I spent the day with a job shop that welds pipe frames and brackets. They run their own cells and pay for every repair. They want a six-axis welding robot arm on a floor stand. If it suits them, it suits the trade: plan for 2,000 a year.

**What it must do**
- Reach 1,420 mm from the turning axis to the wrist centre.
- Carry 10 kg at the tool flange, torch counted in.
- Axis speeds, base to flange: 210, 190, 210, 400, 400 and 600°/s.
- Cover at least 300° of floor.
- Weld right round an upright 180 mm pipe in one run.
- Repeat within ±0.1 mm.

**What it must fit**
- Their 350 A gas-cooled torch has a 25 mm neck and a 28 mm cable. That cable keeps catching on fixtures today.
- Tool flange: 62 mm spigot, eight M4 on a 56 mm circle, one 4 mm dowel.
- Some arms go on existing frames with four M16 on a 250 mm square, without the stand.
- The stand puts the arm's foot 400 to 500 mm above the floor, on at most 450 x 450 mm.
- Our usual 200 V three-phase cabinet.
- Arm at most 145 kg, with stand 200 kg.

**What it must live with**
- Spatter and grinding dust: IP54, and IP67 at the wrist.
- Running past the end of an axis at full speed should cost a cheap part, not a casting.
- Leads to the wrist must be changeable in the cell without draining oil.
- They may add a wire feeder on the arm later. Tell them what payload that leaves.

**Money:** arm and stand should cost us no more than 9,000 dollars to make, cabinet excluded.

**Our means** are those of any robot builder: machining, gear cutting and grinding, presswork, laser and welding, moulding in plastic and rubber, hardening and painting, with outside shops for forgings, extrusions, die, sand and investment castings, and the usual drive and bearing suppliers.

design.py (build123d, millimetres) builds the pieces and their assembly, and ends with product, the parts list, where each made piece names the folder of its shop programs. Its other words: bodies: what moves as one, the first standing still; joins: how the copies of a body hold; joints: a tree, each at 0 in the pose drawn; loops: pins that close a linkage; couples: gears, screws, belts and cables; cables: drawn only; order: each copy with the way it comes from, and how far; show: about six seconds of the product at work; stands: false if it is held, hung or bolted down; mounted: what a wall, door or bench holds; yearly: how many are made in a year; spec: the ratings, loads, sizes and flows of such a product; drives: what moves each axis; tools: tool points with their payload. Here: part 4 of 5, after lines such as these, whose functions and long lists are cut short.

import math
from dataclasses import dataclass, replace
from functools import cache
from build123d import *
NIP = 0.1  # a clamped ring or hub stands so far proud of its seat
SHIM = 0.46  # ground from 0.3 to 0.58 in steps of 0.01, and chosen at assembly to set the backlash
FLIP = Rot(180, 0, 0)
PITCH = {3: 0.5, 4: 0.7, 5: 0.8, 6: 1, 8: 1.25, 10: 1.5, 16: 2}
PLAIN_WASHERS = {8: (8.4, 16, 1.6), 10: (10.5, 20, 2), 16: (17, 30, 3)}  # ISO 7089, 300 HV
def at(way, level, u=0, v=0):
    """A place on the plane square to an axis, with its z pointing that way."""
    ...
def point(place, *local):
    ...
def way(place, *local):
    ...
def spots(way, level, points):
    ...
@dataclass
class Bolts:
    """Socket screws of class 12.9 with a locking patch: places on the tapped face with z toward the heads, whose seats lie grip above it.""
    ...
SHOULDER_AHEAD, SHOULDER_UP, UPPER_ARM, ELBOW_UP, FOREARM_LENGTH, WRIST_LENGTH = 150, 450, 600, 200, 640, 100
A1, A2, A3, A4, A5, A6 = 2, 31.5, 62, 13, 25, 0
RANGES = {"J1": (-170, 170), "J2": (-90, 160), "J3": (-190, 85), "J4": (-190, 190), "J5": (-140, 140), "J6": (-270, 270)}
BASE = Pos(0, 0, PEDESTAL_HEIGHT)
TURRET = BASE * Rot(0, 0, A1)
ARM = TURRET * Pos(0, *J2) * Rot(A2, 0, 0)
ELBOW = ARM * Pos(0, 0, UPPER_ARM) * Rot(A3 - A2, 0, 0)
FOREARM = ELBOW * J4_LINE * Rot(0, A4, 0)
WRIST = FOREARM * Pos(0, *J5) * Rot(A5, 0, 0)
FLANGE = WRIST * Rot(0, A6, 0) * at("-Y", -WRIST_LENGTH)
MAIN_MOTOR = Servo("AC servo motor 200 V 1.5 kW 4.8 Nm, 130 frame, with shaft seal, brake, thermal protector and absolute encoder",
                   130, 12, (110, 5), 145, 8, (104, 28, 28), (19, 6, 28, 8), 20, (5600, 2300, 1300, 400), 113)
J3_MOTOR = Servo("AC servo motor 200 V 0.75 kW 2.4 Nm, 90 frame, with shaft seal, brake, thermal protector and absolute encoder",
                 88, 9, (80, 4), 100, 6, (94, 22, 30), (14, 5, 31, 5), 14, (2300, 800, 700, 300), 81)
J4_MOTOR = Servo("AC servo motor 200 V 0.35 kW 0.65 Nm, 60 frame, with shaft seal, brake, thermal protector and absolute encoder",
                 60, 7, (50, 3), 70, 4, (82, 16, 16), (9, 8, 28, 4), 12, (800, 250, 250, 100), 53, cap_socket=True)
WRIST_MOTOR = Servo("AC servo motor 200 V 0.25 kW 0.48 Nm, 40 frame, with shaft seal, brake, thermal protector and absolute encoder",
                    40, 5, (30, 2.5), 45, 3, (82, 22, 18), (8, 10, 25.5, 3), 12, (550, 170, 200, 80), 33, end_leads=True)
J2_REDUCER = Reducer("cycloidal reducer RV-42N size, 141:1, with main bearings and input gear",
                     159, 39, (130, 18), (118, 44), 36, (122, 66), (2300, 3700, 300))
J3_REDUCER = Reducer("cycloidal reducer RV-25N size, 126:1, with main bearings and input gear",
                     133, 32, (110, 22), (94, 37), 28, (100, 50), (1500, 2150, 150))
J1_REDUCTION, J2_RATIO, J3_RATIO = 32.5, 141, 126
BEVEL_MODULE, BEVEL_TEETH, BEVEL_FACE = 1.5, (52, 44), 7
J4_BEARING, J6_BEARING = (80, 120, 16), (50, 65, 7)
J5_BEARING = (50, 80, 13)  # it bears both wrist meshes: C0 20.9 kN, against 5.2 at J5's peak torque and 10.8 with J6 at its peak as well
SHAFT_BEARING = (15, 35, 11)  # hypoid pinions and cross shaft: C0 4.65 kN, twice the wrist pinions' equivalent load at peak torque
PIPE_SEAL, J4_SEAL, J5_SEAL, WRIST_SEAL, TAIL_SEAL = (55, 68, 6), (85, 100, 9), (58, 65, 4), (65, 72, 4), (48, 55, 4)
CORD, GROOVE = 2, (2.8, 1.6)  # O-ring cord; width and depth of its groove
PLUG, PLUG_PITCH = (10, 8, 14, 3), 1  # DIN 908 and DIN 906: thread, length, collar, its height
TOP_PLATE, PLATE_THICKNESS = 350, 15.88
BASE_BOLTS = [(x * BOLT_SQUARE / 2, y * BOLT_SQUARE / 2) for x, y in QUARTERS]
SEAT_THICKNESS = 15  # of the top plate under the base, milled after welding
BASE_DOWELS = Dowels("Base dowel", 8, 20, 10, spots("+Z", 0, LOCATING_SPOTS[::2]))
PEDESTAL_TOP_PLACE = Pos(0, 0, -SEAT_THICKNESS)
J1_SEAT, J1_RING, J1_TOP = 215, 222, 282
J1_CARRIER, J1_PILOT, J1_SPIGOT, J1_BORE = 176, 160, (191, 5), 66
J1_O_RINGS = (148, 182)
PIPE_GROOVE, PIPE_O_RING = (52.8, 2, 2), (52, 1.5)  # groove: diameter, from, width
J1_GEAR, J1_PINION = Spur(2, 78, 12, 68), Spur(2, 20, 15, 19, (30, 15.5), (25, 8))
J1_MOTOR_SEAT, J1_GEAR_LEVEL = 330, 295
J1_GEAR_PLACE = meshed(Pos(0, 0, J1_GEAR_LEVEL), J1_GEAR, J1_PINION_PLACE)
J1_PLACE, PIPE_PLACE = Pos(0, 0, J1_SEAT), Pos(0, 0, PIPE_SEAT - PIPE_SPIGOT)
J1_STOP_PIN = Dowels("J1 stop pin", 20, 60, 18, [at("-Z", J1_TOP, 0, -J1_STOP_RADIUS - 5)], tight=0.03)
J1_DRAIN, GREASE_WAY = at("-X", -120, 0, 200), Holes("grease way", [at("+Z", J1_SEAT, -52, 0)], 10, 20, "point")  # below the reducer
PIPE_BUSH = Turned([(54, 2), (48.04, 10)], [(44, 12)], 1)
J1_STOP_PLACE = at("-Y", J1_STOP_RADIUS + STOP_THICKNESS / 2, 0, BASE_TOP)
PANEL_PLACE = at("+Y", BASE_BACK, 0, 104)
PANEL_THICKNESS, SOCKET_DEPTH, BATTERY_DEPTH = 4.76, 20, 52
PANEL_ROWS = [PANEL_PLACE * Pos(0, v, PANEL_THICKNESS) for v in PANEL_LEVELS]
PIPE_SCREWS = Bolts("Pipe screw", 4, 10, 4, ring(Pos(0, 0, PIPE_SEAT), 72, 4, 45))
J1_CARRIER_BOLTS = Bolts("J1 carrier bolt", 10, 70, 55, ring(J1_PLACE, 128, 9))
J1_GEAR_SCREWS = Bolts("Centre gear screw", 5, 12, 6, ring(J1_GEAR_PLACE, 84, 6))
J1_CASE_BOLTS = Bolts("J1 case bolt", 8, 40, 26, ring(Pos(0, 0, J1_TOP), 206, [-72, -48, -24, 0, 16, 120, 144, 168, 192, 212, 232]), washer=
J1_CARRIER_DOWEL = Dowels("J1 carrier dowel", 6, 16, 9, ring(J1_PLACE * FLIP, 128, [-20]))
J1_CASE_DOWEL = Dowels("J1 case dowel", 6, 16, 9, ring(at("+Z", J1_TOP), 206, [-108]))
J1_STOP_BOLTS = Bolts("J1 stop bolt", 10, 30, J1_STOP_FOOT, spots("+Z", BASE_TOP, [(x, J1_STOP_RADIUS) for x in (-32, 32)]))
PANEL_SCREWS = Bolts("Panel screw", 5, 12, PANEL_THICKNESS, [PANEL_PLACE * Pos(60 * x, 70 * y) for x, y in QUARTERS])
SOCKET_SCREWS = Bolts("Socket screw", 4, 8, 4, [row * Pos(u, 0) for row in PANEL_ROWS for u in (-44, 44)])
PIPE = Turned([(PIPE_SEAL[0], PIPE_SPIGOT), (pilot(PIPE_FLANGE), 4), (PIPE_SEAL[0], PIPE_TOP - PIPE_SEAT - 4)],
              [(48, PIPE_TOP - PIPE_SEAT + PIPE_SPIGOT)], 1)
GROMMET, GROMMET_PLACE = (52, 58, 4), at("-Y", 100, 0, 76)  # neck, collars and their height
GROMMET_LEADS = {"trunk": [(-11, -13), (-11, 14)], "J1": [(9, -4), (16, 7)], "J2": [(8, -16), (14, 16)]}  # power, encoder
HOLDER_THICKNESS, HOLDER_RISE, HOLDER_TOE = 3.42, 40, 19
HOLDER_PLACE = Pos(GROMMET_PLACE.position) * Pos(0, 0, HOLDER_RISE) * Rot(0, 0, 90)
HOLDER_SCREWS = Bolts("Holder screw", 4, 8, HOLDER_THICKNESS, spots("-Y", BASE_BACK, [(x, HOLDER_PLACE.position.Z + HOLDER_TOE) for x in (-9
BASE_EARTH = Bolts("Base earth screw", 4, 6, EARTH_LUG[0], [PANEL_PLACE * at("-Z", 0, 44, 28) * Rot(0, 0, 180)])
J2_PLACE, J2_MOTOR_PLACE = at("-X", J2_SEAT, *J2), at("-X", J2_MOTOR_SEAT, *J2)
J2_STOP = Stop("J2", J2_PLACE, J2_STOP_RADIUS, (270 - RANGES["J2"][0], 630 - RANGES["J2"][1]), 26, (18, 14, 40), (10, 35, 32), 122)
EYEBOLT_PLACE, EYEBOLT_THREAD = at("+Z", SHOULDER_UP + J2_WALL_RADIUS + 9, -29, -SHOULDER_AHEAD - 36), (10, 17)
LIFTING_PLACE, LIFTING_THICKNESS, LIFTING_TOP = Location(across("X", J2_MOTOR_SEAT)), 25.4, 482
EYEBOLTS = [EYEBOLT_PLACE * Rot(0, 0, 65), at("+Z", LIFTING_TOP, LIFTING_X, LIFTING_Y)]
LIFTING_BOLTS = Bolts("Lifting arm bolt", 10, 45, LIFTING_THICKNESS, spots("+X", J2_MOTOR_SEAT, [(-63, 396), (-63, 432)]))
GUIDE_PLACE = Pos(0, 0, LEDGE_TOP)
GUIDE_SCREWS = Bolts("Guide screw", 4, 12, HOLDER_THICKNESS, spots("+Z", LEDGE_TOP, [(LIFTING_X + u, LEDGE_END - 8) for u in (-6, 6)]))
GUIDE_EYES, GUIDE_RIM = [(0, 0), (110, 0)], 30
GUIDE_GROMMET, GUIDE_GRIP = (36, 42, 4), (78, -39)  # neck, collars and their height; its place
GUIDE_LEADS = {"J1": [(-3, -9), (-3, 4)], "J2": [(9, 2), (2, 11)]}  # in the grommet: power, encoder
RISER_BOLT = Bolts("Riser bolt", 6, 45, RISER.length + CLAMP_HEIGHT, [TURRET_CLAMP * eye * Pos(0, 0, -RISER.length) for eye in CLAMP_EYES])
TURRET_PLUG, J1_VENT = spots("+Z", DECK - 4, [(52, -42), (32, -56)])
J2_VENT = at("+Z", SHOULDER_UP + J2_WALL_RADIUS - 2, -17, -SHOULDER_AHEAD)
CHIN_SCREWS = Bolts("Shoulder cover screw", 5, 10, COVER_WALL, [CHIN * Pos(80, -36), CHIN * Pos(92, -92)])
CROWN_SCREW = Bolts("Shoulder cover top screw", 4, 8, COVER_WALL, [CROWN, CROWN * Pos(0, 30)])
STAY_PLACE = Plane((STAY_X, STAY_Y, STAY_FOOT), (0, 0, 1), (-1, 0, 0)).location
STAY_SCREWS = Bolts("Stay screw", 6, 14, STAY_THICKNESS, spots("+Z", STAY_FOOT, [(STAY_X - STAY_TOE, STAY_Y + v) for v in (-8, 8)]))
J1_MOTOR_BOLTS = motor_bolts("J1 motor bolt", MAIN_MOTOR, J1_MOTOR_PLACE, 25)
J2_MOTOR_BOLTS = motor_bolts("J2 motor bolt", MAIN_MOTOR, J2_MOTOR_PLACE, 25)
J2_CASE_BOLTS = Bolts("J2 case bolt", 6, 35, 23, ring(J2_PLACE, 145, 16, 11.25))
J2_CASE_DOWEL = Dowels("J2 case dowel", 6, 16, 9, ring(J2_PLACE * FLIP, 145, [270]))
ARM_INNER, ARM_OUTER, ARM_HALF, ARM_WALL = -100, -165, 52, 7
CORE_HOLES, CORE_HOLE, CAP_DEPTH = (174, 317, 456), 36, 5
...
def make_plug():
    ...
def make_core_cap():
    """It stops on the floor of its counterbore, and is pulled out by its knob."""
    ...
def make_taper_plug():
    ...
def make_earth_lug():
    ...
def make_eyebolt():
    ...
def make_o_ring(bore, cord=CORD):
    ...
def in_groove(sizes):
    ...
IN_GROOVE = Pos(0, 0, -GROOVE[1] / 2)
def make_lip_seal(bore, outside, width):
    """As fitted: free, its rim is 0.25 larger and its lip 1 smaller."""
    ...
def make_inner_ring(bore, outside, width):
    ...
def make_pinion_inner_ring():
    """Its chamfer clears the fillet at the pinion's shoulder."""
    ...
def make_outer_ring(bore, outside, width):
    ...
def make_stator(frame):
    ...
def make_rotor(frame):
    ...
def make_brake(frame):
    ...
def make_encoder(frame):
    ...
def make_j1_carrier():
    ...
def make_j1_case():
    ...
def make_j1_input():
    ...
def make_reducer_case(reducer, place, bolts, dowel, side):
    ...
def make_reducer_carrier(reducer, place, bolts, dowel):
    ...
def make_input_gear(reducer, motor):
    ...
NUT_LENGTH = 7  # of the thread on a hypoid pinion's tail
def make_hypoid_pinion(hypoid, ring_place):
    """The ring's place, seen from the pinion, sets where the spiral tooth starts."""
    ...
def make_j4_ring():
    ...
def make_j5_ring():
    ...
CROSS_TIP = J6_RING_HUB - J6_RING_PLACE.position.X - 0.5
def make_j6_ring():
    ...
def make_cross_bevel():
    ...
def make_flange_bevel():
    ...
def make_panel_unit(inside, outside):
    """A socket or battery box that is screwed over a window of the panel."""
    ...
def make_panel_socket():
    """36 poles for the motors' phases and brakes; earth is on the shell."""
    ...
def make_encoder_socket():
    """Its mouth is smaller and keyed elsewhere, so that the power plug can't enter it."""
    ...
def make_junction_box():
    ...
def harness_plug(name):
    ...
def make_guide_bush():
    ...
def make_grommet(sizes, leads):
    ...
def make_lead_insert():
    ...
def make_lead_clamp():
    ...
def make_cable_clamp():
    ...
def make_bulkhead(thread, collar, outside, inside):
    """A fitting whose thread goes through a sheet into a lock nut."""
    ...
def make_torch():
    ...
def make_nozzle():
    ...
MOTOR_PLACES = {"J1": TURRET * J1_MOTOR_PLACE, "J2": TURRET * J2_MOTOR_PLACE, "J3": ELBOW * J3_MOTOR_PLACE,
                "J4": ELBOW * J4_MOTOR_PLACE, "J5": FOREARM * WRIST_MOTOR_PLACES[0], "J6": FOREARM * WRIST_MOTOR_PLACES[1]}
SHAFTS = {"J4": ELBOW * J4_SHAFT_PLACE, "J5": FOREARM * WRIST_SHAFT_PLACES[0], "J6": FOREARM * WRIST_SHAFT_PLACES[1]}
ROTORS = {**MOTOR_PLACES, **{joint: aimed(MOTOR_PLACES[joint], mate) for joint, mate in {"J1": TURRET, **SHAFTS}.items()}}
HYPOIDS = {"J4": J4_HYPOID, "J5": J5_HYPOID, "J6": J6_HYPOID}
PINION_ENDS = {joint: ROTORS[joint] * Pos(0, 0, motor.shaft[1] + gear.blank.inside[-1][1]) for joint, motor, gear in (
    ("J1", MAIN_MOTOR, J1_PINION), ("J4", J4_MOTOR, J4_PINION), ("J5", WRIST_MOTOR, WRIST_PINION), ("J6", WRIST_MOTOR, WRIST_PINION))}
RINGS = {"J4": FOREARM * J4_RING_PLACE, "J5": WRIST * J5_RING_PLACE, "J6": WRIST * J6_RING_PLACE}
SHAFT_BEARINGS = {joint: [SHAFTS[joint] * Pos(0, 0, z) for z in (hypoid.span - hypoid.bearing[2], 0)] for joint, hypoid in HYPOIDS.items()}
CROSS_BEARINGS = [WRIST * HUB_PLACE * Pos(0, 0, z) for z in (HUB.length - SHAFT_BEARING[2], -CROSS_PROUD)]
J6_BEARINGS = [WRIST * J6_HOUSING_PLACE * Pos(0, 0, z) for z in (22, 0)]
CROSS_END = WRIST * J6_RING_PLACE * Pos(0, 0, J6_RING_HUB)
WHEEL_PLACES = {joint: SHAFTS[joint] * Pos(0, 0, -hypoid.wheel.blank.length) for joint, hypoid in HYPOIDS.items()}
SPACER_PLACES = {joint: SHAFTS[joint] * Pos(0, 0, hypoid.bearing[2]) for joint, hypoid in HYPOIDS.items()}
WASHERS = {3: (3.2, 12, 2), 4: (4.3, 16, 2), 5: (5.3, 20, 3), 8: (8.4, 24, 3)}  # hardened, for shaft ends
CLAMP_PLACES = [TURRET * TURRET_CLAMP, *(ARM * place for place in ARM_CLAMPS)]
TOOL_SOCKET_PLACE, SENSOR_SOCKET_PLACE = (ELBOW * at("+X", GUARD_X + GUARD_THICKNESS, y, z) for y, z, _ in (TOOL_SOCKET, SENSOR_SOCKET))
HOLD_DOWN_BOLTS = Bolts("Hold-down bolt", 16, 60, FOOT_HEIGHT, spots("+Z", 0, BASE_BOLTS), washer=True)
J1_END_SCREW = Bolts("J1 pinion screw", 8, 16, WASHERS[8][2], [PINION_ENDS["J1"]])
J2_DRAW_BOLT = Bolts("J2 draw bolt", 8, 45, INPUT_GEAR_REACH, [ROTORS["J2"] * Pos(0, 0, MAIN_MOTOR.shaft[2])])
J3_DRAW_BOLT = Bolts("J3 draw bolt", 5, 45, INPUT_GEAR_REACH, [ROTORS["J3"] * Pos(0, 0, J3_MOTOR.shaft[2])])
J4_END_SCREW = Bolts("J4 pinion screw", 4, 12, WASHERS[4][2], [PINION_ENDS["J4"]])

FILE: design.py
WRIST_END_SCREWS = Bolts("Wrist pinion screw", 3, 10, WASHERS[3][2], [PINION_ENDS["J5"], PINION_ENDS["J6"]])
CROSS_END_SCREW = Bolts("J6 ring screw", 5, 10, WASHERS[5][2], [CROSS_END])

if __name__ == "__main__":
    main, wrist = ("J1", "J2"), ("J5", "J6")
    assembly = Compound(children=[
        Location() * make_pedestal_foot(),  # Pedestal foot-1
        Pos(0, 0, PLATE_THICKNESS) * make_pedestal_column(),  # Pedestal column-1
        BASE * PEDESTAL_TOP_PLACE * make_pedestal_top(),  # Pedestal top-1
        *BASE_DOWELS.on(BASE),  # Base dowel
        BASE * make_base(),  # Base-1
        *HOLD_DOWN_BOLTS.on(BASE),  # Hold-down bolt
        *HOLD_DOWN_BOLTS.washers_on(BASE),  # Hold-down bolt washer
        *[BASE * p * make_ring(*PLAIN_WASHERS[16]) for p in spots("-Z", -SEAT_THICKNESS, BASE_BOLTS)],  # Hold-down washer
        *[BASE * p * make_nut(16, 24, 14.8) for p in spots("-Z", -SEAT_THICKNESS - 3, BASE_BOLTS)],  # Hold-down nut
        BASE * PANEL_PLACE * make_connector_panel(),  # Connector panel-1
        *PANEL_SCREWS.on(BASE),  # Panel screw
        BASE * PANEL_ROWS[0] * make_panel_socket(),  # Panel socket-1
        BASE * PANEL_ROWS[1] * make_encoder_socket(),  # Encoder socket-1
        BASE * PANEL_ROWS[2] * make_panel_unit(BATTERY_DEPTH, 10),  # Battery box-1
        *SOCKET_SCREWS.on(BASE),  # Socket screw
        BASE * HOLDER_PLACE * make_harness_holder(),  # Harness holder-1
        *HOLDER_SCREWS.on(BASE),  # Holder screw
        BASE * GROMMET_PLACE * Pos(0, 0, -GROMMET[2]) * make_grommet(GROMMET, GROMMET_LEADS),  # Harness grommet-1
        BASE * PIPE_PLACE * make_cable_pipe(),  # Cable pipe-1
        *PIPE_SCREWS.on(BASE),  # Pipe screw
        BASE * PIPE_PLACE * in_groove(PIPE_GROOVE) * make_o_ring(*PIPE_O_RING),  # Pipe O-ring-1
        *[BASE * PIPE_PLACE * p * turned_piece(PIPE_BUSH) for p in (Pos(0, 0, -2), at("-Z", PIPE.length + 2))],  # Pipe bush
        BASE * J1_DRAIN * make_taper_plug(),  # Drain plug-1
        BASE * J1_STOP_PLACE * make_j1_stop(),  # J1 stop-1
        *J1_STOP_BOLTS.on(BASE),  # J1 stop bolt

        BASE * J1_PLACE * make_j1_carrier(),  # J1 reducer carrier-1
        TURRET * J1_PLACE * make_j1_case(),  # J1 reducer case-1
        TURRET * J1_GEAR_PLACE * make_j1_input(),  # J1 reducer input-1
        BASE * J1_PLACE * FLIP * IN_GROOVE * make_o_ring(J1_O_RINGS[0]),  # J1 carrier O-ring-1
        TURRET * Pos(0, 0, J1_TOP + J1_SPIGOT[1]) * IN_GROOVE * make_o_ring(J1_O_RINGS[1]),  # J1 case O-ring-1
        *J1_CARRIER_BOLTS.on(BASE),  # J1 carrier bolt
        *J1_CARRIER_DOWEL.on(BASE),  # J1 carrier dowel
        TURRET * J1_GEAR_PLACE * make_j1_centre_gear(),  # J1 centre gear-1
        *J1_GEAR_SCREWS.on(TURRET),  # Centre gear screw
        TURRET * make_turret(),  # Turret-1
        *J1_CASE_BOLTS.on(TURRET),  # J1 case bolt
        *J1_CASE_BOLTS.washers_on(TURRET),  # J1 case bolt washer
        *J1_CASE_DOWEL.on(TURRET),  # J1 case dowel
        *J1_STOP_PIN.on(TURRET),  # J1 stop pin
        TURRET * at("-Z", J1_MOTOR_SEAT - 17 + PIPE_SEAL[2]) * make_lip_seal(*PIPE_SEAL),  # Pipe seal-1
        *[MOTOR_PLACES[j] * make_stator(MAIN_MOTOR.frame) for j in main],  # Main motor
        *[ROTORS[j] * make_rotor(MAIN_MOTOR.frame) for j in main],  # Main rotor
        *[MOTOR_PLACES[j] * make_brake(MAIN_MOTOR.frame) for j in main],  # Main brake
        *[MOTOR_PLACES[j] * make_encoder(MAIN_MOTOR.frame) for j in main],  # Main encoder
        *[MOTOR_PLACES[j] * IN_GROOVE * make_o_ring(MAIN_MOTOR.o_ring) for j in main],  # Main motor O-ring
        *J1_MOTOR_BOLTS.on(TURRET),  # J1 motor bolt
        PINION_ENDS["J1"] * at("-Z", J1_PINION.recess[1]) * make_j1_pinion(),  # J1 pinion-1
        PINION_ENDS["J1"] * make_ring(*WASHERS[8]),  # J1 pinion washer-1
        *J1_END_SCREW.on(Location()),  # J1 pinion screw
        TURRET * TURRET_PLUG * make_plug(),  # Screw plug-1
        *[TURRET * p * make_taper_plug() for p in (J1_VENT, J2_VENT)],  # Taper plug
        TURRET * LIFTING_PLACE * make_lifting_arm(),  # Lifting arm-1
        *LIFTING_BOLTS.on(TURRET),  # Lifting arm bolt
        *[TURRET * p * make_eyebolt() for p in EYEBOLTS],  # Eyebolt
        TURRET * GUIDE_PLACE * make_harness_guide(),  # Harness guide-1
        *GUIDE_SCREWS.on(TURRET),  # Guide screw
        *[TURRET * GUIDE_PLACE * Pos(*eye, HOLDER_THICKNESS) * make_guide_bush() for eye in GUIDE_EYES],  # Guide bush
        TURRET * GUIDE_PLACE * Pos(*GUIDE_GRIP, -GUIDE_GROMMET[2]) * make_grommet(GUIDE_GROMMET, GUIDE_LEADS),  # Guide grommet-1
        TURRET * STAY_PLACE * make_cover_stay(),  # Cover stay-1
        *STAY_SCREWS.on(TURRET),  # Stay screw
        TURRET * make_shoulder_cover(),  # Shoulder cover-1
        *CHIN_SCREWS.on(TURRET),  # Shoulder cover screw
        *CROWN_SCREW.on(TURRET),  # Shoulder cover top screw

        *J2_MOTOR_BOLTS.on(TURRET),  # J2 motor bolt
        ROTORS["J2"] * make_input_gear(J2_REDUCER, MAIN_MOTOR),  # J2 reducer input-1
        *J2_DRAW_BOLT.on(Location()),  # J2 draw bolt
        TURRET * J2_PLACE * make_reducer_case(J2_REDUCER, J2_PLACE, J2_CASE_BOLTS, J2_CASE_DOWEL, MARK_SIDES["J2"]),  # J2 reducer case-1
        ARM * J2_OUTPUT * make_reducer_carrier(J2_REDUCER, J2_OUTPUT, J2_OUTPUT_BOLTS, J2_OUTPUT_DOWEL),  # J2 reducer carrier-1
        TURRET * J2_PLACE * at("-Z", -J2_REDUCER.spigot[1]) * IN_GROOVE * make_o_ring(J2_REDUCER.o_rings[0]),  # J2 case O-ring-1
        ARM * J2_OUTPUT * IN_GROOVE * make_o_ring(J2_REDUCER.o_rings[1]),  # J2 carrier O-ring-1
        *J2_CASE_BOLTS.on(TURRET),  # J2 case bolt
        *J2_CASE_DOWEL.on(TURRET),  # J2 case dowel
        TURRET * J2_STOP.place * make_j2_stop(),  # J2 stop-1
        *J2_STOP.bolts.on(TURRET),  # J2 stop bolt
        *[TURRET * p * make_j2_buffer() for p in J2_STOP.screws.places],  # J2 buffer
        *J2_STOP.screws.on(TURRET),  # J2 buffer screw
        ARM * make_upper_arm(),  # Upper arm-1
        *J2_OUTPUT_BOLTS.on(ARM),  # J2 output bolt
        *J2_OUTPUT_BOLTS.washers_on(ARM),  # J2 output bolt washer
        *J2_OUTPUT_DOWEL.on(ARM),  # J2 output dowel
        *[ARM * p * make_plug() for p in ARM_PLUGS],  # Screw plug
        *[ARM * at("+X", ARM_INNER - CAP_DEPTH, 0, z) * make_core_cap() for z in CORE_HOLES],  # Core hole cap
        *[p * make_cable_clamp() for p in CLAMP_PLACES],  # Cable clamp
        *CABLE_CLAMP_BOLTS.on(ARM),  # Cable clamp bolt
        *[TURRET * p * make_clamp_riser() for p in RISER_BOLT.places],  # Clamp riser
        *RISER_BOLT.on(TURRET),  # Riser bolt
        *[link * screw.places[0] * make_earth_lug() for link, screw in ((BASE, BASE_EARTH), (ARM, ARM_EARTH))],  # Earth lug
        *BASE_EARTH.on(BASE),  # Base earth screw
        *ARM_EARTH.on(ARM),  # Arm earth screw

        *J3_OUTPUT_BOLTS.on(ARM),  # J3 output bolt
        *J3_OUTPUT_BOLTS.washers_on(ARM),  # J3 output bolt washer
        *J3_OUTPUT_DOWEL.on(ARM),  # J3 output dowel
        ARM * J3_OUTPUT * make_reducer_carrier(J3_REDUCER, J3_OUTPUT, J3_OUTPUT_BOLTS, J3_OUTPUT_DOWEL),  # J3 reducer carrier-1
        ELBOW * J3_PLACE * make_reducer_case(J3_REDUCER, J3_PLACE, J3_CASE_BOLTS, J3_CASE_DOWEL, MARK_SIDES["J3"]),  # J3 reducer case-1
        ROTORS["J3"] * make_input_gear(J3_REDUCER, J3_MOTOR),  # J3 reducer input-1
        ELBOW * J3_PLACE * at("-Z", -J3_REDUCER.spigot[1]) * IN_GROOVE * make_o_ring(J3_REDUCER.o_rings[0]),  # J3 case O-ring-1

        ARM * J3_OUTPUT * IN_GROOVE * make_o_ring(J3_REDUCER.o_rings[1]),  # J3 carrier O-ring-1
        *J3_DRAW_BOLT.on(Location()),  # J3 draw bolt
        *J3_CASE_BOLTS.on(ELBOW),  # J3 case bolt
        *J3_CASE_DOWEL.on(ELBOW),  # J3 case dowel
        ELBOW * make_elbow_casing(),  # Elbow casing-1
        ELBOW * J3_STOP.place * make_j3_stop(),  # J3 stop-1
        *J3_STOP.bolts.on(ELBOW),  # J3 stop bolt
        *[ELBOW * p * make_j3_buffer() for p in J3_STOP.screws.places],  # J3 buffer
        *J3_STOP.screws.on(ELBOW),  # J3 buffer screw
        MOTOR_PLACES["J3"] * make_stator(J3_MOTOR.frame),  # J3 motor-1
        ROTORS["J3"] * make_rotor(J3_MOTOR.frame),  # J3 rotor-1
        MOTOR_PLACES["J3"] * make_brake(J3_MOTOR.frame),  # J3 brake-1
        MOTOR_PLACES["J3"] * make_encoder(J3_MOTOR.frame),  # J3 encoder-1
        MOTOR_PLACES["J3"] * IN_GROOVE * make_o_ring(J3_MOTOR.o_ring),  # J3 motor O-ring-1
        *J3_MOTOR_BOLTS.on(ELBOW),  # J3 motor bolt
        ELBOW * make_elbow_cover(),  # Elbow cover-1
        *ELBOW_COVER_SCREWS.on(ELBOW),  # Elbow cover screw
        *HOOD_SCREW.on(ELBOW),  # Elbow cover front screw
        ELBOW * JUNCTION_PLATE_PLACE * make_junction_plate(),  # Junction plate-1
        ELBOW * JUNCTION_PLACE * make_junction_box(),  # Junction box-1
        ELBOW * harness_plug("Power trunk"),  # Power trunk plug-1
        ELBOW * harness_plug("Signal trunk"),  # Signal trunk plug-1
        ELBOW * harness_plug("Wrist power"),  # Wrist power plug-1
        ELBOW * harness_plug("Wrist signal"),  # Wrist signal plug-1
        *JUNCTION_SCREWS.on(ELBOW),  # Junction screw

        MOTOR_PLACES["J4"] * make_stator(J4_MOTOR.frame),  # J4 motor-1
        ROTORS["J4"] * make_rotor(J4_MOTOR.frame),  # J4 rotor-1
        MOTOR_PLACES["J4"] * make_brake(J4_MOTOR.frame),  # J4 brake-1
        MOTOR_PLACES["J4"] * make_encoder(J4_MOTOR.frame),  # J4 encoder-1
        MOTOR_PLACES["J4"] * IN_GROOVE * make_o_ring(J4_MOTOR.o_ring),  # J4 motor O-ring-1
        *J4_MOTOR_BOLTS.on(ELBOW),  # J4 motor bolt
        ELBOW * J4_PLATE_PLACE * make_j4_motor_plate(),  # J4 motor plate-1
        *J4_PLATE_BOLTS.on(ELBOW),  # J4 plate bolt
        *J4_DOWELS.on(ELBOW),  # J4 dowel
        PINION_ENDS["J4"] * FLIP * make_j4_pinion(),  # J4 pinion-1
        PINION_ENDS["J4"] * make_ring(*WASHERS[4]),  # J4 pinion washer-1
        *J4_END_SCREW.on(Location()),  # J4 pinion screw
        WHEEL_PLACES["J4"] * make_j4_wheel(),  # J4 wheel-1
        SHAFTS["J4"] * make_hypoid_pinion(J4_HYPOID, SHAFTS["J4"].inverse() * RINGS["J4"]),  # J4 hypoid pinion-1
        *[p * make_pinion_inner_ring() for p in SHAFT_BEARINGS["J4"]],  # J4 pinion bearing inner
        *[p * make_outer_ring(*SHAFT_BEARING) for p in SHAFT_BEARINGS["J4"]],  # J4 pinion bearing outer
        SHAFTS["J4"] * Pos(0, 0, J4_HYPOID.span) * make_ring(*J4_HYPOID.shim),  # J4 pinion shim-1
        *[p * FLIP * make_nut(8, 13, 6.8) for p in WHEEL_PLACES.values()],  # Wheel nut
        SPACER_PLACES["J4"] * make_j4_inner_spacer(),  # J4 inner spacer-1
        SPACER_PLACES["J4"] * make_j4_outer_spacer(),  # J4 outer spacer-1
        ELBOW * J4_KEEPER_PLACE * make_j4_keeper(),  # J4 keeper-1
        *J4_KEEPER_SCREWS.on(ELBOW),  # J4 keeper screw
        FOREARM * J4_RING_PLACE * make_j4_ring(),  # J4 hypoid ring-1
        FOREARM * J4_RING_PLACE * make_j4_shim(),  # J4 shim-1
        FOREARM * J4_RING_PLACE * FLIP * make_inner_ring(*J4_BEARING),  # J4 bearing inner-1
        ELBOW * J4_RETAINER_PLACE * FLIP * make_outer_ring(*J4_BEARING),  # J4 bearing outer-1
        ELBOW * J4_RETAINER_PLACE * make_j4_retainer(),  # J4 retainer-1
        *J4_RETAINER_SCREWS.on(ELBOW),  # J4 retainer screw
        FOREARM * SPINDLE_PLACE * make_j4_spindle(),  # J4 spindle-1
        FOREARM * SPINDLE_PLACE * in_groove(SPINDLE_GROOVE) * make_o_ring(*SPINDLE_O_RING),  # Spindle O-ring-1
        FOREARM * ROOT_PLACE * IN_GROOVE * make_o_ring(ROOT_O_RING),  # Root O-ring-1
        *SPINDLE_BOLTS.on(FOREARM),  # Spindle bolt
        *ROOT_DOWEL.on(FOREARM),  # Root dowel
        ELBOW * at("+Y", HEAD_FRONT, 0, ELBOW_UP) * make_lip_seal(*J4_SEAL),  # J4 seal-1
        ELBOW * NOSE_PLACE * make_nose_plate(),  # Nose plate-1
        *NOSE_SCREWS.on(ELBOW),  # Nose plate screw
        ELBOW * REAR_GASKET_PLACE * make_rear_gasket(),  # Rear gasket-1
        ELBOW * REAR_LID_PLACE * make_rear_lid(),  # Rear lid-1
        ELBOW * REAR_LID_PLACE * at("-Z", REAR_SEAL_DEPTH) * make_lip_seal(*PIPE_SEAL),  # Pipe seal-2
        *REAR_LID_SCREWS.on(ELBOW),  # Rear lid screw
        ELBOW * OIL_PLUG * make_plug(),  # Screw plug-4
        *[ELBOW * p * make_taper_plug() for p in (J3_VENT, OIL_FILLER)],  # Taper plug
        ELBOW * GUARD_PLACE * make_motor_guard(),  # Motor guard-1
        *GUARD_SCREWS.on(ELBOW),  # Guard screw
        TOOL_SOCKET_PLACE * make_bulkhead(TOOL_SOCKET[2], 36, 12, 12),  # Tool socket-1
        TOOL_SOCKET_PLACE * at("-Z", -GUARD_THICKNESS) * make_nut(TOOL_SOCKET[2], 30, 4),  # Tool socket nut-1
        SENSOR_SOCKET_PLACE * make_bulkhead(SENSOR_SOCKET[2], 21, 10, 10),  # Sensor socket-1
        SENSOR_SOCKET_PLACE * at("-Z", -GUARD_THICKNESS) * make_nut(SENSOR_SOCKET[2], 17, 4),  # Sensor socket nut-1
        ELBOW * BRACKET_PLACE * make_coupling_bracket(),  # Coupling bracket-1
        *BRACKET_SCREWS.on(ELBOW),  # Bracket screw
        ELBOW * LEAD_BUSH_PLACE * make_lead_bush(),  # Lead bush-1
        *LEAD_BUSH_SCREWS.on(ELBOW),  # Lead bush screw
        ELBOW * LEAD_CLAMP * make_lead_clamp(),  # Lead clamp-1
        *LEAD_CLAMP_SCREW.on(ELBOW),  # Lead clamp screw
        ELBOW * COUPLING_PLACE * FLIP * make_bulkhead(COUPLING_THREAD, 31, 12, 10),  # Torch coupling-1
        ELBOW * COUPLING_PLACE * Pos(0, 0, BRACKET_THICKNESS) * make_nut(COUPLING_THREAD, 27, 5),  # Torch coupling nut-1

        FOREARM * make_forearm(),  # Forearm-1
        FOREARM * CONDUIT_PLACE * make_conduit(),  # Conduit-1
        FOREARM * SPINDLE_PLACE * FLIP * make_lead_insert(),  # Lead insert-1
        FOREARM * at("-Y", BULKHEAD[0]) * make_lip_seal(*CONDUIT_SEAL),  # Conduit seal-1
        *CONDUIT_SCREW.on(FOREARM),  # Conduit screw
        *ROOT_BOLTS.on(FOREARM),  # Forearm bolt
        FOREARM * SEAM * make_forearm_gasket(),  # Forearm gasket-1
        FOREARM * SIDE_COVER_PLACE * make_forearm_cover(),  # Forearm cover-1
        *SIDE_SCREWS.on(FOREARM),  # Forearm cover screw
        *[FOREARM * p * make_rub_strip() for p in RUB_PLACES],  # Rub strip
        *RUB_SCREWS.on(FOREARM),  # Rub strip screw
        *[MOTOR_PLACES[j] * make_stator(WRIST_MOTOR.frame) for j in wrist],  # Wrist motor
        *[ROTORS[j] * make_rotor(WRIST_MOTOR.frame) for j in wrist],  # Wrist rotor
        *[MOTOR_PLACES[j] * make_brake(WRIST_MOTOR.frame) for j in wrist],  # Wrist brake
        *[MOTOR_PLACES[j] * make_encoder(WRIST_MOTOR.frame) for j in wrist],  # Wrist encoder
        *[MOTOR_PLACES[j] * IN_GROOVE * make_o_ring(WRIST_MOTOR.o_ring) for j in wrist],  # Wrist motor O-ring
        *WRIST_MOTOR_BOLTS.on(FOREARM),  # Wrist motor screw
        FOREARM * WRIST_PLATE_PLACE * make_wrist_motor_plate(),  # Wrist motor plate-1
        *WRIST_PLATE_SCREWS.on(FOREARM),  # Wrist plate screw
        *WRIST_DOWELS.on(FOREARM),  # Wrist dowel
        *[PINION_ENDS[j] * FLIP * make_wrist_pinion() for j in wrist],  # Wrist pinion
        *[PINION_ENDS[j] * make_ring(*WASHERS[3]) for j in wrist],  # Wrist pinion washer
        *WRIST_END_SCREWS.on(Location()),  # Wrist pinion screw
        *[WHEEL_PLACES[j] * make_wrist_wheel() for j in wrist],  # Wrist wheel
        *[p * make_pinion_inner_ring() for j in wrist for p in SHAFT_BEARINGS[j]],  # Pinion bearing inner
        *[p * make_outer_ring(*SHAFT_BEARING) for j in wrist for p in SHAFT_BEARINGS[j]],  # Pinion bearing outer
        *[SHAFTS[j] * Pos(0, 0, J5_HYPOID.span) * make_ring(*J5_HYPOID.shim) for j in wrist],  # Pinion shim
        *[SPACER_PLACES[j] * make_wrist_inner_spacer() for j in wrist],  # Wrist inner spacer
        *[SPACER_PLACES[j] * make_wrist_outer_spacer() for j in wrist],  # Wrist outer spacer
        SHAFTS["J5"] * make_hypoid_pinion(J5_HYPOID, SHAFTS["J5"].inverse() * RINGS["J5"]),  # J5 hypoid pinion-1
        SHAFTS["J6"] * make_hypoid_pinion(J6_HYPOID, SHAFTS["J6"].inverse() * RINGS["J6"]),  # J6 hypoid pinion-1
        *[FOREARM * p * make_wrist_keeper() for p in WRIST_KEEPER_PLACES],  # Wrist keeper
        FOREARM * make_wrist_body(),  # Wrist body-1
        *WRIST_BOLTS.on(FOREARM),  # Wrist bolt
        *WRIST_TIE_BOLTS.on(FOREARM),  # Wrist tie bolt

        FOREARM * J5_BEARING_PLACE * make_inner_ring(*J5_BEARING),  # J5 bearing inner-1
        FOREARM * J5_BEARING_PLACE * make_outer_ring(*J5_BEARING),  # J5 bearing outer-1
        FOREARM * J5_RETAINER_PLACE * make_j5_retainer(),  # J5 retainer-1
        FOREARM * J5_RETAINER_PLACE * at("-Z", J5_RETAINER.length) * make_lip_seal(*J5_SEAL),  # J5 seal-1
        *J5_RETAINER_SCREWS.on(FOREARM),  # J5 retainer screw
        WRIST * HUB_PLACE * make_j5_hub(),  # J5 hub-1
        WRIST * J5_RING_PLACE * make_j5_ring(),  # J5 hypoid ring-1
        WRIST * J5_RING_PLACE * make_j5_shim(),  # J5 shim-1
        *J5_RING_SCREWS.on(WRIST),  # J5 ring screw
        *J5_RING_DOWELS.on(WRIST),  # J5 ring dowel
        *[p * make_inner_ring(*SHAFT_BEARING) for p in CROSS_BEARINGS],  # Cross bearing inner
        *[p * make_outer_ring(*SHAFT_BEARING) for p in CROSS_BEARINGS],  # Cross bearing outer
        CROSS_BEARINGS[1] * Pos(0, 0, SHAFT_BEARING[2]) * make_cross_spacer(),  # Cross spacer-1
        *[WRIST * HUB_PLACE * Pos(0, 0, z) * make_cross_shim() for z in (HUB.length, -CROSS_PROUD - SHIM)],  # Cross shim
        WRIST * at("-X", 0) * make_cross_bevel(),  # Cross bevel gear-1
        WRIST * J6_RING_PLACE * make_j6_ring(),  # J6 hypoid ring-1
        CROSS_END * make_ring(*WASHERS[5]),  # J6 ring washer-1
        *CROSS_END_SCREW.on(Location()),  # J6 ring screw
        FOREARM * LID_GASKET_PLACE * make_wrist_gasket(),  # Wrist gasket-1
        FOREARM * LID_PLACE * make_wrist_lid(),  # Wrist lid-1
        *LID_SCREWS.on(FOREARM),  # Wrist lid screw
        FOREARM * LID_PLACE * LID_PLUG * make_plug(),  # Screw plug-5
        ELBOW * J4_DRAIN * make_plug(),  # Screw plug-6
        *[FOREARM * LID_PLACE * p * make_taper_plug() for p in LID_PORTS],  # Lid plug
        WRIST * make_wrist_housing(),  # Wrist housing-1
        *HOUSING_SCREWS.on(WRIST),  # Wrist housing screw
        *LIP_SCREWS.on(WRIST),  # Lip screw
        WRIST * SPATTER_PLACE * make_spatter_guard(),  # Spatter guard-1
        *SPATTER_SCREWS.on(WRIST),  # Spatter guard screw
        WRIST * TAIL_SEAT * Pos(0, 0, -TAIL_SEAL[2]) * make_lip_seal(*TAIL_SEAL),  # Tail seal-1

        WRIST * J6_HOUSING_PLACE * make_j6_housing(),  # J6 housing-1
        *J6_SCREWS.on(WRIST),  # J6 housing screw
        WRIST * J6_PLUG * make_taper_plug(),  # Drain plug-2
        *[p * make_inner_ring(*J6_BEARING) for p in J6_BEARINGS],  # J6 bearing inner
        *[p * make_outer_ring(*J6_BEARING) for p in J6_BEARINGS],  # J6 bearing outer
        J6_BEARINGS[1] * Pos(0, 0, J6_BEARING[2]) * make_j6_spacer(),  # J6 spacer-1
        J6_BEARINGS[1] * FLIP * make_j6_shim(),  # J6 shim-1
        WRIST * J6_HOUSING_PLACE * at("-Z", J6_HOUSING.length) * make_lip_seal(*WRIST_SEAL),  # Wrist seal-1
        WRIST * at("-Y", 0) * Rot(0, 0, 180 / BEVEL_TEETH[1]) * make_flange_bevel(),  # Flange bevel gear-1
        FLANGE * TOOL_FLANGE_PLACE * make_tool_flange(),  # Tool flange-1
        FLANGE * at("-Z", -NIP) * make_flange_liner(),  # Flange liner-1
        *FLANGE_DOWEL.on(FLANGE),  # Flange dowel
        FLANGE * INSULATOR_PLACE * make_insulator(),  # Insulator-1
        *INSULATOR_SCREWS.on(FLANGE),  # Insulator screw
        FLANGE * MOUNT_PLACE * make_torch_mount(),  # Torch mount-1
        *MOUNT_SCREWS.on(FLANGE),  # Mount screw
        *MOUNT_DOWEL.on(FLANGE),  # Mount dowel
        *TORCH_PIN.on(FLANGE),  # Torch pin
        FLANGE * CAP_PLACE * make_clamp_cap(),  # Clamp cap-1

        *CLAMP_SCREWS.on(FLANGE),  # Clamp screw
        FLANGE * make_torch(),  # Torch-1
        FLANGE * NOZZLE_PLACE * make_nozzle(),  # Torch nozzle-1
    ])


# ================================================================ pieces and bodies
YELLOW, CAST, STEEL, GEAR_STEEL, ALLOY, NBR = "#f2c40f paint", "aluminium A356", "mild steel S235", "case-hardening steel 16MnCr5", "aluminium 6061-T6", "rubber NBR"
MADE = {
    (STEEL, "black paint"): ["Pedestal foot", "Pedestal column", "Connector panel"],
    (STEEL, "dark grey paint"): ["Pedestal top"],
    (STEEL, "zinc steel"): ["Harness holder", "Harness guide", "Lifting arm", "Junction plate"],
    (STEEL, "blackened steel"): ["J4 retainer", "J4 keeper", "J1 stop", "J2 stop", "J3 stop", "Spatter guard"],
    (STEEL, YELLOW): ["Cover stay", "Nose plate"],
    ("steel DC01", "steel"): ["J4 shim", "J5 shim", "J6 shim", "Cross shim"],
    ("aluminium 5052-H32", YELLOW): ["Motor guard"],
    ("aluminium 5052-H32", "black paint"): ["Coupling bracket"],
    ("cast iron", "#45464e paint"): ["Base"],
    (CAST, YELLOW): ["Turret", "Upper arm", "Elbow casing", "Forearm", "Forearm cover", "Wrist body", "Wrist housing"],
    ("PC-ABS V0", "#f2c40f plastic"): ["Shoulder cover", "Elbow cover"],
    (ALLOY, YELLOW): ["J4 motor plate", "Wrist motor plate", "Wrist lid", "J5 retainer"],
    (ALLOY, "black paint"): ["Rear lid", "J6 housing"],
    (ALLOY, "aluminium"): ["Torch mount", "Clamp cap", "Clamp riser", "Conduit", "J2 buffer", "J3 buffer"],
    ("steel C45", YELLOW): ["J5 hub"],
    ("steel C45", "blackened steel"): ["Cable pipe", "J4 spindle", "Tool flange", "Cross spacer", "J6 spacer", "Wrist keeper",
                                       "J4 inner spacer", "J4 outer spacer", "Wrist inner spacer", "Wrist outer spacer"],
    (GEAR_STEEL, "steel"): ["J1 centre gear", "J1 pinion", "J4 wheel", "J4 pinion", "Wrist wheel", "Wrist pinion"],
    (NBR, "black rubber"): ["Rear gasket", "Forearm gasket", "Wrist gasket"],
    ("acetal (POM)", "#f2c40f plastic"): ["Rub strip"],
    ("acetal (POM)", "black plastic"): ["Flange liner", "Lead bush"],
    ("phenolic laminate", "#b9aea0 plastic"): ["Insulator"],
}
SCREWS = {
    "base": [HOLD_DOWN_BOLTS, PANEL_SCREWS, SOCKET_SCREWS, HOLDER_SCREWS, PIPE_SCREWS, J1_STOP_BOLTS, J1_CARRIER_BOLTS, BASE_EARTH],
    "turret": [J1_CASE_BOLTS, J1_MOTOR_BOLTS, J2_MOTOR_BOLTS, J2_CASE_BOLTS, J2_STOP.bolts, J2_STOP.screws, RISER_BOLT,
               STAY_SCREWS, CHIN_SCREWS, CROWN_SCREW, LIFTING_BOLTS, GUIDE_SCREWS],
    "upper arm": [J2_OUTPUT_BOLTS, J3_OUTPUT_BOLTS, CABLE_CLAMP_BOLTS, ARM_EARTH],
    "elbow": [J3_CASE_BOLTS, J3_STOP.bolts, J3_STOP.screws, J3_MOTOR_BOLTS, ELBOW_COVER_SCREWS, HOOD_SCREW, JUNCTION_SCREWS, J4_MOTOR_BOLTS, J4_PLATE_BOLTS,
              J4_KEEPER_SCREWS, J4_RETAINER_SCREWS, REAR_LID_SCREWS, GUARD_SCREWS, BRACKET_SCREWS, LEAD_CLAMP_SCREW, LEAD_BUSH_SCREWS, NOSE_SCREWS],
    "forearm": [ROOT_BOLTS, SIDE_SCREWS, RUB_SCREWS, WRIST_MOTOR_BOLTS, WRIST_PLATE_SCREWS, WRIST_BOLTS, WRIST_TIE_BOLTS,
                J5_RETAINER_SCREWS, LID_SCREWS, SPINDLE_BOLTS, CONDUIT_SCREW],
    "wrist": [J5_RING_SCREWS, HOUSING_SCREWS, J6_SCREWS, LIP_SCREWS, SPATTER_SCREWS],
    "flange": [INSULATOR_SCREWS, MOUNT_SCREWS, CLAMP_SCREWS],
    "J1 gear": [J1_GEAR_SCREWS], "J1 rotor": [J1_END_SCREW], "J2 rotor": [J2_DRAW_BOLT], "J3 rotor": [J3_DRAW_BOLT],
    "J4 rotor": [J4_END_SCREW], "cross shaft": [CROSS_END_SCREW], None: [WRIST_END_SCREWS],
}
# body: the pins, and the piece that they are pressed into
PINS = {
    "base": [(BASE_DOWELS, "Pedestal top"), (J1_CARRIER_DOWEL, "J1 reducer carrier")],
    "turret": [(J1_CASE_DOWEL, "J1 reducer case"), (J1_STOP_PIN, "Turret"), (J2_CASE_DOWEL, "J2 reducer case")],
    "upper arm": [(J2_OUTPUT_DOWEL, "J2 reducer carrier"), (J3_OUTPUT_DOWEL, "J3 reducer carrier")],
    "elbow": [(J3_CASE_DOWEL, "J3 reducer case"), (J4_DOWELS, "Elbow casing")],
    "forearm": [(ROOT_DOWEL, "Forearm"), (WRIST_DOWELS, "Wrist body")],
    "wrist": [(J5_RING_DOWELS, "J5 hub")],
    "flange": [(FLANGE_DOWEL, "Tool flange"), (MOUNT_DOWEL, "Insulator"), (TORCH_PIN, "Torch mount")],
}
SERVOS = {"J1": ("Main", 1, MAIN_MOTOR), "J2": ("Main", 2, MAIN_MOTOR), "J3": ("J3", 1, J3_MOTOR),
          "J4": ("J4", 1, J4_MOTOR), "J5": ("Wrist", 1, WRIST_MOTOR), "J6": ("Wrist", 2, WRIST_MOTOR)}
SHAFT_NUMBER = {"J4": 1, "J5": 2, "J6": 3}
SHAFT_PARTS = {"J4": ("J4 pinion", 1), "J5": ("Pinion", 1), "J6": ("Pinion", 2)}


def copies(name, *numbers):
    return [f"{name}-{n}" for n in numbers]


def first(*names):
    return [f"{name}-1" for name in names]


def both(*names):
    return [f"{name}-{n}" for name in names for n in (1, 2)]


def each(bolts):
    return copies(bolts.name, *range(1, len(bolts.places) + 1))


def washers(bolts):
    return each(replace(bolts, name=bolts.name + " washer")) if bolts.washer else []


def fasteners(body):
    return [name for bolts in SCREWS.get(body, []) for name in each(bolts) + washers(bolts)] + [name for pins, _ in PINS.get(body, []) for name in each(pins)]


def of(joint, *parts):
    """Copies of the parts of a joint's drive that two joints may share."""
    family, number, _ = SERVOS[joint]
    return [f"{joint} {part}-1" if f"{joint} {part}" in PIECES else f"{family} {part}-{number}" for part in parts]


def fixed(joint):
    return of(joint, "motor", "brake", "encoder")


def pinion_rings(joint, which):
    family, n = SHAFT_PARTS[joint]
    return copies(f"{family} bearing {which}", 2 * n - 1, 2 * n)


def thread(size, start, end, male=False, pitch=None, place=Location()):
    return {"male": male, "d": size, "pitch": pitch or PITCH[size], "from": point(place, 0, 0, start), "to": point(place, 0, 0, end)}


def threads(bolts, place):
    return [thread(bolts.size, 0, -bolts.tapped().thread_depth, place=p) for p in bolts.within(place).places]


def unit(name, grams, finish="steel", material="alloy steel 42CrMo4", threads=()):
    return {"bought": name, "grams": grams, "finish": finish, "material": material, "threads": list(threads)}


J1_UNIT = "hollow cycloidal reducer RV-50C size, 32.5:1, with main bearings"
BEVEL_GEAR = "bevel gear, module 1.5, {} teeth, hardened, ground and lapped with its mate"
TORCH_UNIT = "robot MIG torch 350 A, gas-cooled, 22 degree neck"
PIECES = {
    **{name: {"folder": name.lower().replace(" ", "_"), "material": material, "finish": finish}
       for (material, finish), names in MADE.items() for name in names},
    **{bolts.name: {"bought": f"ISO{10642 if bolts.countersunk else 4762} M{bolts.size}x{bolts.length}", "finish": "blackened steel"}
       for sets in SCREWS.values() for bolts in sets},
    **{bolts.name + " washer": {"bought": f"ISO7089 M{bolts.size}", "finish": "blackened steel"} for sets in SCREWS.values() for bolts in sets if bolts.washer},
    **{pins.name: {"bought": f"ISO2338 {pins.diameter}x{pins.length}", "finish": "blackened steel"} for sets in PINS.values() for pins, _ in sets},
    J1_STOP_PIN.name: unit(f"hardened dowel pin ISO 8734, {J1_STOP_PIN.diameter} x {J1_STOP_PIN.length}, m6", 146, "blackened steel", "bearing steel 100Cr6"),
    **{f"{family} {part}": unit(motor.name, grams, finish, material, [thread(motor.shaft[3], motor.shaft[2], motor.shaft[2] - 15)] * (part == "rotor"))
       for family, _, motor in SERVOS.values()
       for (part, finish, material), grams in zip((("motor", "black paint", STEEL), ("rotor", "steel", "steel C45"), ("brake", "black paint", STEEL),
                                                   ("encoder", "#c8202a plastic", "PBT-GF30")), motor.grams)},
    "J1 reducer case": unit(J1_UNIT, 6200, "black paint", threads=threads(J1_CASE_BOLTS, J1_PLACE)),
    "J1 reducer carrier": unit(J1_UNIT, 8400),
    "J1 reducer input": unit(J1_UNIT, 700, threads=threads(J1_GEAR_SCREWS, J1_GEAR_PLACE)),
    **{f"{joint} reducer {part}": unit(reducer.name, grams, finish, threads=threads(bolts, place) * (part == "carrier"))
       for joint, (place, reducer, bolts, _) in zip(("J2", "J3"), ARM_JOINTS)
       for part, finish, grams in zip(("case", "carrier", "input"), ("black paint", "steel", "steel"), reducer.grams)},
    **{f"{joint} hypoid ring": unit(f"hypoid ring gear, {HYPOIDS[joint].ratio} teeth, hardened and lapped with its pinion", grams)
       for joint, grams in (("J4", 800), ("J5", 105), ("J6", 65))},
    **{f"{joint} hypoid pinion": unit(f"hypoid pinion shaft for {HYPOIDS[joint].ratio}:1, one start, hardened and lapped with its ring", grams,
                                      threads=[thread(8, 1 - seat, -seat - NUT_LENGTH, True)])
       for joint, grams in (("J4", 135), ("J5", 145), ("J6", 155)) for seat in [HYPOIDS[joint].wheel.blank.length]},
    "Cross bevel gear": unit(BEVEL_GEAR.format(BEVEL_TEETH[0]), 190, threads=[thread(5, CROSS_TIP, CROSS_TIP - 9)]),
    "Flange bevel gear": unit(BEVEL_GEAR.format(BEVEL_TEETH[1]), 130),
    **{f"{name} bearing {side}": unit("{} {} x {} x {}".format(kind, *size), round(grams * share), material="bearing steel 100Cr6")
       for name, kind, size, grams in (("J4", "crossed roller bearing RB8016", J4_BEARING, 700), ("J5", "crossed roller bearing RB5013", J5_BEARING, 270),
                                       ("J6", "angular contact ball bearing 7810", J6_BEARING, 52),
                                       ("Cross", "angular contact ball bearing 7202 BEP", SHAFT_BEARING, 45),
                                       ("J4 pinion", "angular contact ball bearing 7202 BEP", SHAFT_BEARING, 45),
                                       ("Pinion", "angular contact ball bearing 7202 BEP", SHAFT_BEARING, 45))
       for side, share in (("inner", 0.35), ("outer", 0.65))},
    **{name: unit("shaft lip seal {} x {} x {}".format(*size), grams, "black rubber", NBR)
       for name, size, grams in (("Pipe seal", PIPE_SEAL, 12), ("J4 seal", J4_SEAL, 30), ("J5 seal", J5_SEAL, 5), ("Wrist seal", WRIST_SEAL, 6),
                                 ("Tail seal", TAIL_SEAL, 4), ("Conduit seal", CONDUIT_SEAL, 3))},
    **{f"{name} O-ring": {"bought": f"ORING {bore}x{CORD}"} for name, bore in zip(
        ("J1 carrier", "J1 case", "J2 case", "J2 carrier", "J3 case", "J3 carrier"), (*J1_O_RINGS, *J2_REDUCER.o_rings, *J3_REDUCER.o_rings))},
    **{f"{family} motor O-ring": {"bought": f"ORING {motor.o_ring}x{CORD}"} for family, _, motor in SERVOS.values()},
    "Spindle O-ring": {"bought": "ORING {}x{}".format(*SPINDLE_O_RING)},
    "Root O-ring": {"bought": f"ORING {ROOT_O_RING}x{CORD}"},
    "Pipe O-ring": {"bought": "ORING {}x{}".format(*PIPE_O_RING)},
    **{f"{name} washer": unit("hardened shaft end washer {} x {} x {}".format(*WASHERS[size]), grams, material="steel C45")
       for name, size, grams in (("J1 pinion", 8, 9), ("J4 pinion", 4, 3), ("Wrist pinion", 3, 1.6), ("J6 ring", 5, 7))},
    "Hold-down washer": {"bought": "ISO7089 M16", "finish": "blackened steel"},
    "Hold-down nut": {"bought": "ISO4032 M16", "finish": "blackened steel"},
    "Wheel nut": {"bought": "ISO4032 M8"},
    **{name: unit("shim ring DIN 988 {} x {} x {}".format(*hypoid.shim), grams, material="steel DC01")
       for name, hypoid, grams in (("J4 pinion shim", J4_HYPOID, 1.8), ("Pinion shim", J5_HYPOID, 1.3))},
    **{name: unit(f"hexagon socket {kind} M10x1", grams, finish, STEEL, [thread(PLUG[0], 0, -PLUG[1], True, PLUG_PITCH)])
       for name, kind, grams, finish in (("Screw plug", "screw plug with captive seal, DIN 908", 8, "zinc steel"),
                                         *((name, "taper plug DIN 906", 4, "blackened steel") for name in ("Taper plug", "Drain plug", "Lid plug")))},
    "Earth lug": unit("earth ring terminal M4 with toothed washer", 1, "nickel", "copper"),
    "Eyebolt": unit("lifting eyebolt DIN 580 M10", 110, "zinc steel", STEEL, [thread(EYEBOLT_THREAD[0], 0, -EYEBOLT_THREAD[1], True)]),
    "Core hole cap": unit("rubber blanking plug with pull knob for a 36 hole", 4, "black rubber", NBR),
    "Cable clamp": unit("split cable clamp for 14, 10 and 3 mm", 25, "black plastic", "PA6"),
    "Lead clamp": unit("split cable clamp for two leads of 6.5 mm and two of 4", 14, "black plastic", "PA6"),
    "Harness grommet": unit("slit multi-cable grommet and clamp 52", 25, "black rubber", NBR),
    "Guide grommet": unit("slit multi-cable grommet and clamp 36", 14, "black rubber", NBR),
    "Guide bush": unit("slit snap-in cable bush 44 x 48", 4, "black plastic", "PA6"),
    "Lead insert": unit("slit multi-cable sealing grommet and clamp 57", 15, "black rubber", NBR),
    "Pipe bush": unit("flanged cable bush 44 x 48", 5, "black plastic", "PA6"),
    "Panel socket": unit("keyed 36-pole bulkhead connector with earth contact, 250 V 10 A, 30 A peak", 150, "aluminium", "aluminium A380"),
    "Encoder socket": unit("keyed 42-pole shielded signal connector, 50 V 3 A", 140, "nickel", "aluminium A380"),
    "Battery box": unit("encoder battery box with lid, fuse 0.5 A and 4 AA cells, 6 V", 150, "black plastic", "ABS"),
    "Junction box": unit("moulded harness junction connector 400 V 16 A, with four keyed sockets and moulded-in leads", 220, "black plastic", "PA6-GF30 V0",
                         [thread(size, 0, -SOCKET_THREAD - 2, True, 1, JUNCTION_PLACE.inverse() * mouth) for size, _, mouth in JUNCTION_SOCKETS.values()]),
    **{f"{name} plug": unit(f"keyed round cable connector M{size}, {poles} poles, {'250 V 13 A' if 'ower' in name else '50 V 3 A'}", 2 * size,
                            "black plastic", "PA6-GF30 V0", [thread(size, 0, SOCKET_THREAD, False, 1)]) for name, (size, poles, _) in JUNCTION_SOCKETS.items()},
    **{name + part: unit(kind + tail, grams * share, finish, material, [thread(size, 0, length, not part, 1)])
       for name, kind, size, deep, grams, finish, material in (
           ("Tool socket", "round tool signal connector 24 V with cap", TOOL_SOCKET[2], 12, 40, "aluminium", ALLOY),
           ("Sensor socket", "M12 sensor connector 24 V", SENSOR_SOCKET[2], 10, 20, "nickel", "brass C360"),
           ("Torch coupling", "insulated torch cable connector 350 A for wire, gas and current", COUPLING_THREAD, 10, 50, "black plastic", "PA6-GF30 V0"))
       for part, tail, share, length in (("", "", 1, -deep), (" nut", ", its lock nut", 0.2, 4))},
    "Torch": unit(TORCH_UNIT, 600, "#55536a paint", "brass C360"),
    "Torch nozzle": unit(TORCH_UNIT, 80, "copper", "copper"),
}
PIECES["Wrist keeper"]["threads"] = [thread(KEEPER_THREAD[0], WRIST_KEEPER.length, 0, True, KEEPER_THREAD[1])]
PIECES["Wrist body"]["threads"] = [thread(KEEPER_THREAD[0], 0, -KEEPER_THREAD[2], False, KEEPER_THREAD[1], p) for p in spots("+Y", SPUR_FLOOR, WRIST_SHAFT_SPOTS)]

BODIES = {
    "base": first("Pedestal foot", "Base", "J1 reducer carrier"),
    "turret": [*first("Turret", "J1 reducer case", "J1 case O-ring", "Pipe seal", "Screw plug", "Cover stay", "Shoulder cover",
                      "J2 reducer case", "J2 case O-ring", "J2 stop", "Cable clamp", "Lifting arm", "Harness guide", "Guide grommet"),
               *fixed("J1"), *fixed("J2"), *both("Main motor O-ring", "Taper plug", "Eyebolt", "Clamp riser", "J2 buffer", "Guide bush")],
    "upper arm": [*first("Upper arm", "J2 reducer carrier", "J2 carrier O-ring", "J3 reducer carrier", "J3 carrier O-ring"),
                  *copies("Screw plug", 2, 3), *copies("Core hole cap", 1, 2, 3), *copies("Cable clamp", 2, 3), "Earth lug-2"],
    "elbow": [*first("Elbow casing", "J3 reducer case", "J3 case O-ring", "J3 motor O-ring", "Elbow cover", "Junction box", "Lead clamp", "J4 motor plate",
                     "J4 outer spacer", "J4 keeper", "J4 bearing outer", "J4 retainer", "J4 seal", "Rear gasket", "Rear lid", "Motor guard",
                     "Tool socket", "Tool socket nut", "Sensor socket", "Sensor socket nut", "Coupling bracket", "Torch coupling", "Torch coupling nut"),
              *fixed("J3"), *fixed("J4"), *pinion_rings("J4", "outer"), *copies("Taper plug", 3, 4), *both("J3 buffer"),
              *first("J3 stop", "J4 motor O-ring", "J4 pinion shim", "Nose plate"), "Pipe seal-2", *copies("Screw plug", 4, 6),
              *first("Junction plate", "Lead bush", *(f"{name} plug" for name in JUNCTION_SOCKETS))],
    "forearm": [*first("Forearm", "J4 spindle", "J4 hypoid ring", "J4 shim", "J4 bearing inner", "Forearm gasket", "Forearm cover", "Wrist motor plate",
                       "Wrist body", "J5 bearing outer", "J5 retainer", "J5 seal", "Wrist gasket", "Wrist lid"),
                *fixed("J5"), *fixed("J6"), *pinion_rings("J5", "outer"), *pinion_rings("J6", "outer"),
                *first("Spindle O-ring", "Root O-ring", "Conduit", "Conduit seal", "Lead insert"), *copies("Lid plug", 1, 2, 3, 4),
                *both("Wrist motor O-ring", "Pinion shim", "Wrist outer spacer", "Wrist keeper", "Rub strip"), "Screw plug-5"],
    "wrist": [*first("Wrist housing", "J5 hub", "J5 bearing inner", "J5 hypoid ring", "J5 shim", "J6 housing", "Spatter guard"),
              *copies("Cross bearing outer", 1, 2), *copies("J6 bearing outer", 1, 2), "Wrist seal-1", "Tail seal-1", "Drain plug-2"],
    "flange": [*first("Tool flange", "Flange liner", "Flange bevel gear", "J6 shim", "Insulator", "Torch mount", "Clamp cap", "Torch", "Torch nozzle"),
               *copies("J6 bearing inner", 1, 2), "J6 spacer-1"],
    "J1 gear": first("J1 centre gear", "J1 reducer input"),
    "cross shaft": [*first("Cross bevel gear", "J6 ring washer", "Cross spacer"), *both("Cross bearing inner", "Cross shim")],
    "J6 ring": first("J6 hypoid ring"),
    **{f"{joint} rotor": of(joint, "rotor") + first(f"{joint} reducer input") for joint in ("J2", "J3")},
    **{f"{joint} rotor": of(joint, "rotor", "pinion", "pinion washer") for joint in ("J1", "J4")},
    **{f"{joint} rotor": of(joint, "rotor", "pinion", "pinion washer", "pinion screw") for joint in ("J5", "J6")},
    **{f"{joint} shaft": [f"{joint} hypoid pinion-1", f"Wheel nut-{number}", *of(joint, "wheel", "inner spacer"), *pinion_rings(joint, "inner")]
       for joint, number in SHAFT_NUMBER.items()},
}
PRESSED = [
    ("Pipe seal-1", "Turret-1"), ("Pipe seal-2", "Rear lid-1"), ("J4 seal-1", "Elbow casing-1"), ("J5 seal-1", "J5 retainer-1"),
    ("Wrist seal-1", "J6 housing-1"), ("Flange bevel gear-1", "Tool flange-1"), ("Tail seal-1", "Wrist housing-1"),
    ("Harness grommet-1", "Harness holder-1"), ("Lead insert-1", "Forearm-1"), ("Conduit seal-1", "Forearm-1"), ("Flange liner-1", "Tool flange-1"),
    ("Guide grommet-1", "Harness guide-1"),
    *[(pin, f"{seat}-1") for sets in PINS.values() for pins, seat in sets for pin in each(pins)],
    *[(cap, "Upper arm-1") for cap in copies("Core hole cap", 1, 2, 3)],
    *[(f"{name}-{n}", seat) for n in (1, 2) for name, seat in (
        ("Pipe bush", "Cable pipe-1"),
        ("Cross bearing outer", "J5 hub-1"), ("J6 bearing outer", "J6 housing-1"), ("J6 bearing inner", "Tool flange-1"))],
]

# ================================================================ joints and drives
POSE = {"J1": A1, "J2": A2, "J3": A3 - A2, "J4": A4, "J5": A5, "J6": A6}
LINKS = {"base": BASE, "turret": TURRET, "upper arm": ARM, "elbow": ELBOW, "forearm": FOREARM, "wrist": WRIST, "flange": FLANGE}
AXES = {"J1": way(TURRET), "J2": way(ARM, 1, 0, 0), "J3": way(ELBOW, 1, 0, 0), "J4": way(FOREARM, 0, 1, 0), "J5": way(WRIST, 1, 0, 0), "J6": way(WRIST, 0, 1, 0)}
CARRIERS = {"J1": "turret", "J2": "turret", "J3": "elbow", "J4": "elbow", "J5": "forearm", "J6": "forearm"}
# Rated and peak torque, speed: J1 to J3 are limited by their reducers, J4 to J6 are motor x ratio x efficiency.
# Their hypoid pinions lead by 5.7, 5.6 and 5.1 degrees, so that none locks itself; at a friction of 0.05, and with the spur and bevel stages,
# J4 gives 0.65 x 80 x 0.67, J5 0.48 x 83.6 x 0.66, and J6 0.48 x 57 x 0.63.
# The speeds are those of one axis alone; the controller shares the J6 motor's speed between J5 and J6.
# At full reach 10 kg take all of J2's rated torque: what is carried on the elbow comes off the payload, by its moment.
RATINGS = {"J1": (490, 1225, 210), "J2": (412, 1029, 190), "J3": (245, 612, 210), "J4": (35, 100, 400), "J5": (26, 75, 400), "J6": (17, 50, 600)}


def hinge(name, on, place):
    return {"name": name, "type": "hinge", "on": on, "moves": name, "at": point(place), "axis": way(place)}


def couple(follows, drive, ratio, between, bought=False):
    return {"follows": follows, "drive": drive, "ratio": ratio, "between": between, **({"unit": True} if bought else {})}


JOINTS = [
    *[{"name": joint, "type": "hinge", "on": on, "moves": moves, "at": point(LINKS[moves]), "axis": AXES[joint],
       "range": [limit - POSE[joint] for limit in RANGES[joint]]} for joint, on, moves in zip(POSE, LINKS, list(LINKS)[1:])],
    hinge("J1 gear", "turret", TURRET * J1_GEAR_PLACE),  # it runs in the fixed carrier, and is counted from the turret on the same axis
    hinge("cross shaft", "wrist", WRIST * HUB_PLACE),
    hinge("J6 ring", "forearm", WRIST * HUB_PLACE),  # splined on the cross shaft, and counted from the forearm: it turns with both J5 and J6
    *[hinge(f"{joint} shaft", CARRIERS[joint], place) for joint, place in SHAFTS.items()],
    *[hinge(f"{joint} rotor", CARRIERS[joint], place) for joint, place in ROTORS.items()],
]
COUPLES = [
    couple("J1 gear", "J1", -J1_REDUCTION, first("J1 reducer input", "J1 reducer carrier"), True),
    couple("J1 rotor", "J1 gear", J1_GEAR.teeth / J1_PINION.teeth, first("J1 pinion", "J1 centre gear")),
    couple("J2 rotor", "J2", -J2_RATIO, first("J2 reducer input", "J2 reducer carrier"), True),
    couple("J3 rotor", "J3", J3_RATIO, first("J3 reducer input", "J3 reducer carrier"), True),
    couple("cross shaft", "J6", -BEVEL_TEETH[1] / BEVEL_TEETH[0], first("Cross bevel gear", "Flange bevel gear")),
    *[couple(f"{joint} shaft", drive, sense * HYPOIDS[joint].ratio, first(f"{joint} hypoid pinion", f"{joint} hypoid ring"))
      for joint, drive, sense in (("J4", "J4", -1), ("J5", "J5", 1), ("J6", "J6 ring", 1))],
    *[couple(f"{joint} rotor", f"{joint} shaft", -wheel.teeth / pinion.teeth, of(joint, "pinion", "wheel"))
      for joint, wheel, pinion in (("J4", J4_WHEEL, J4_PINION), ("J5", WRIST_WHEEL, WRIST_PINION), ("J6", WRIST_WHEEL, WRIST_PINION))],
]
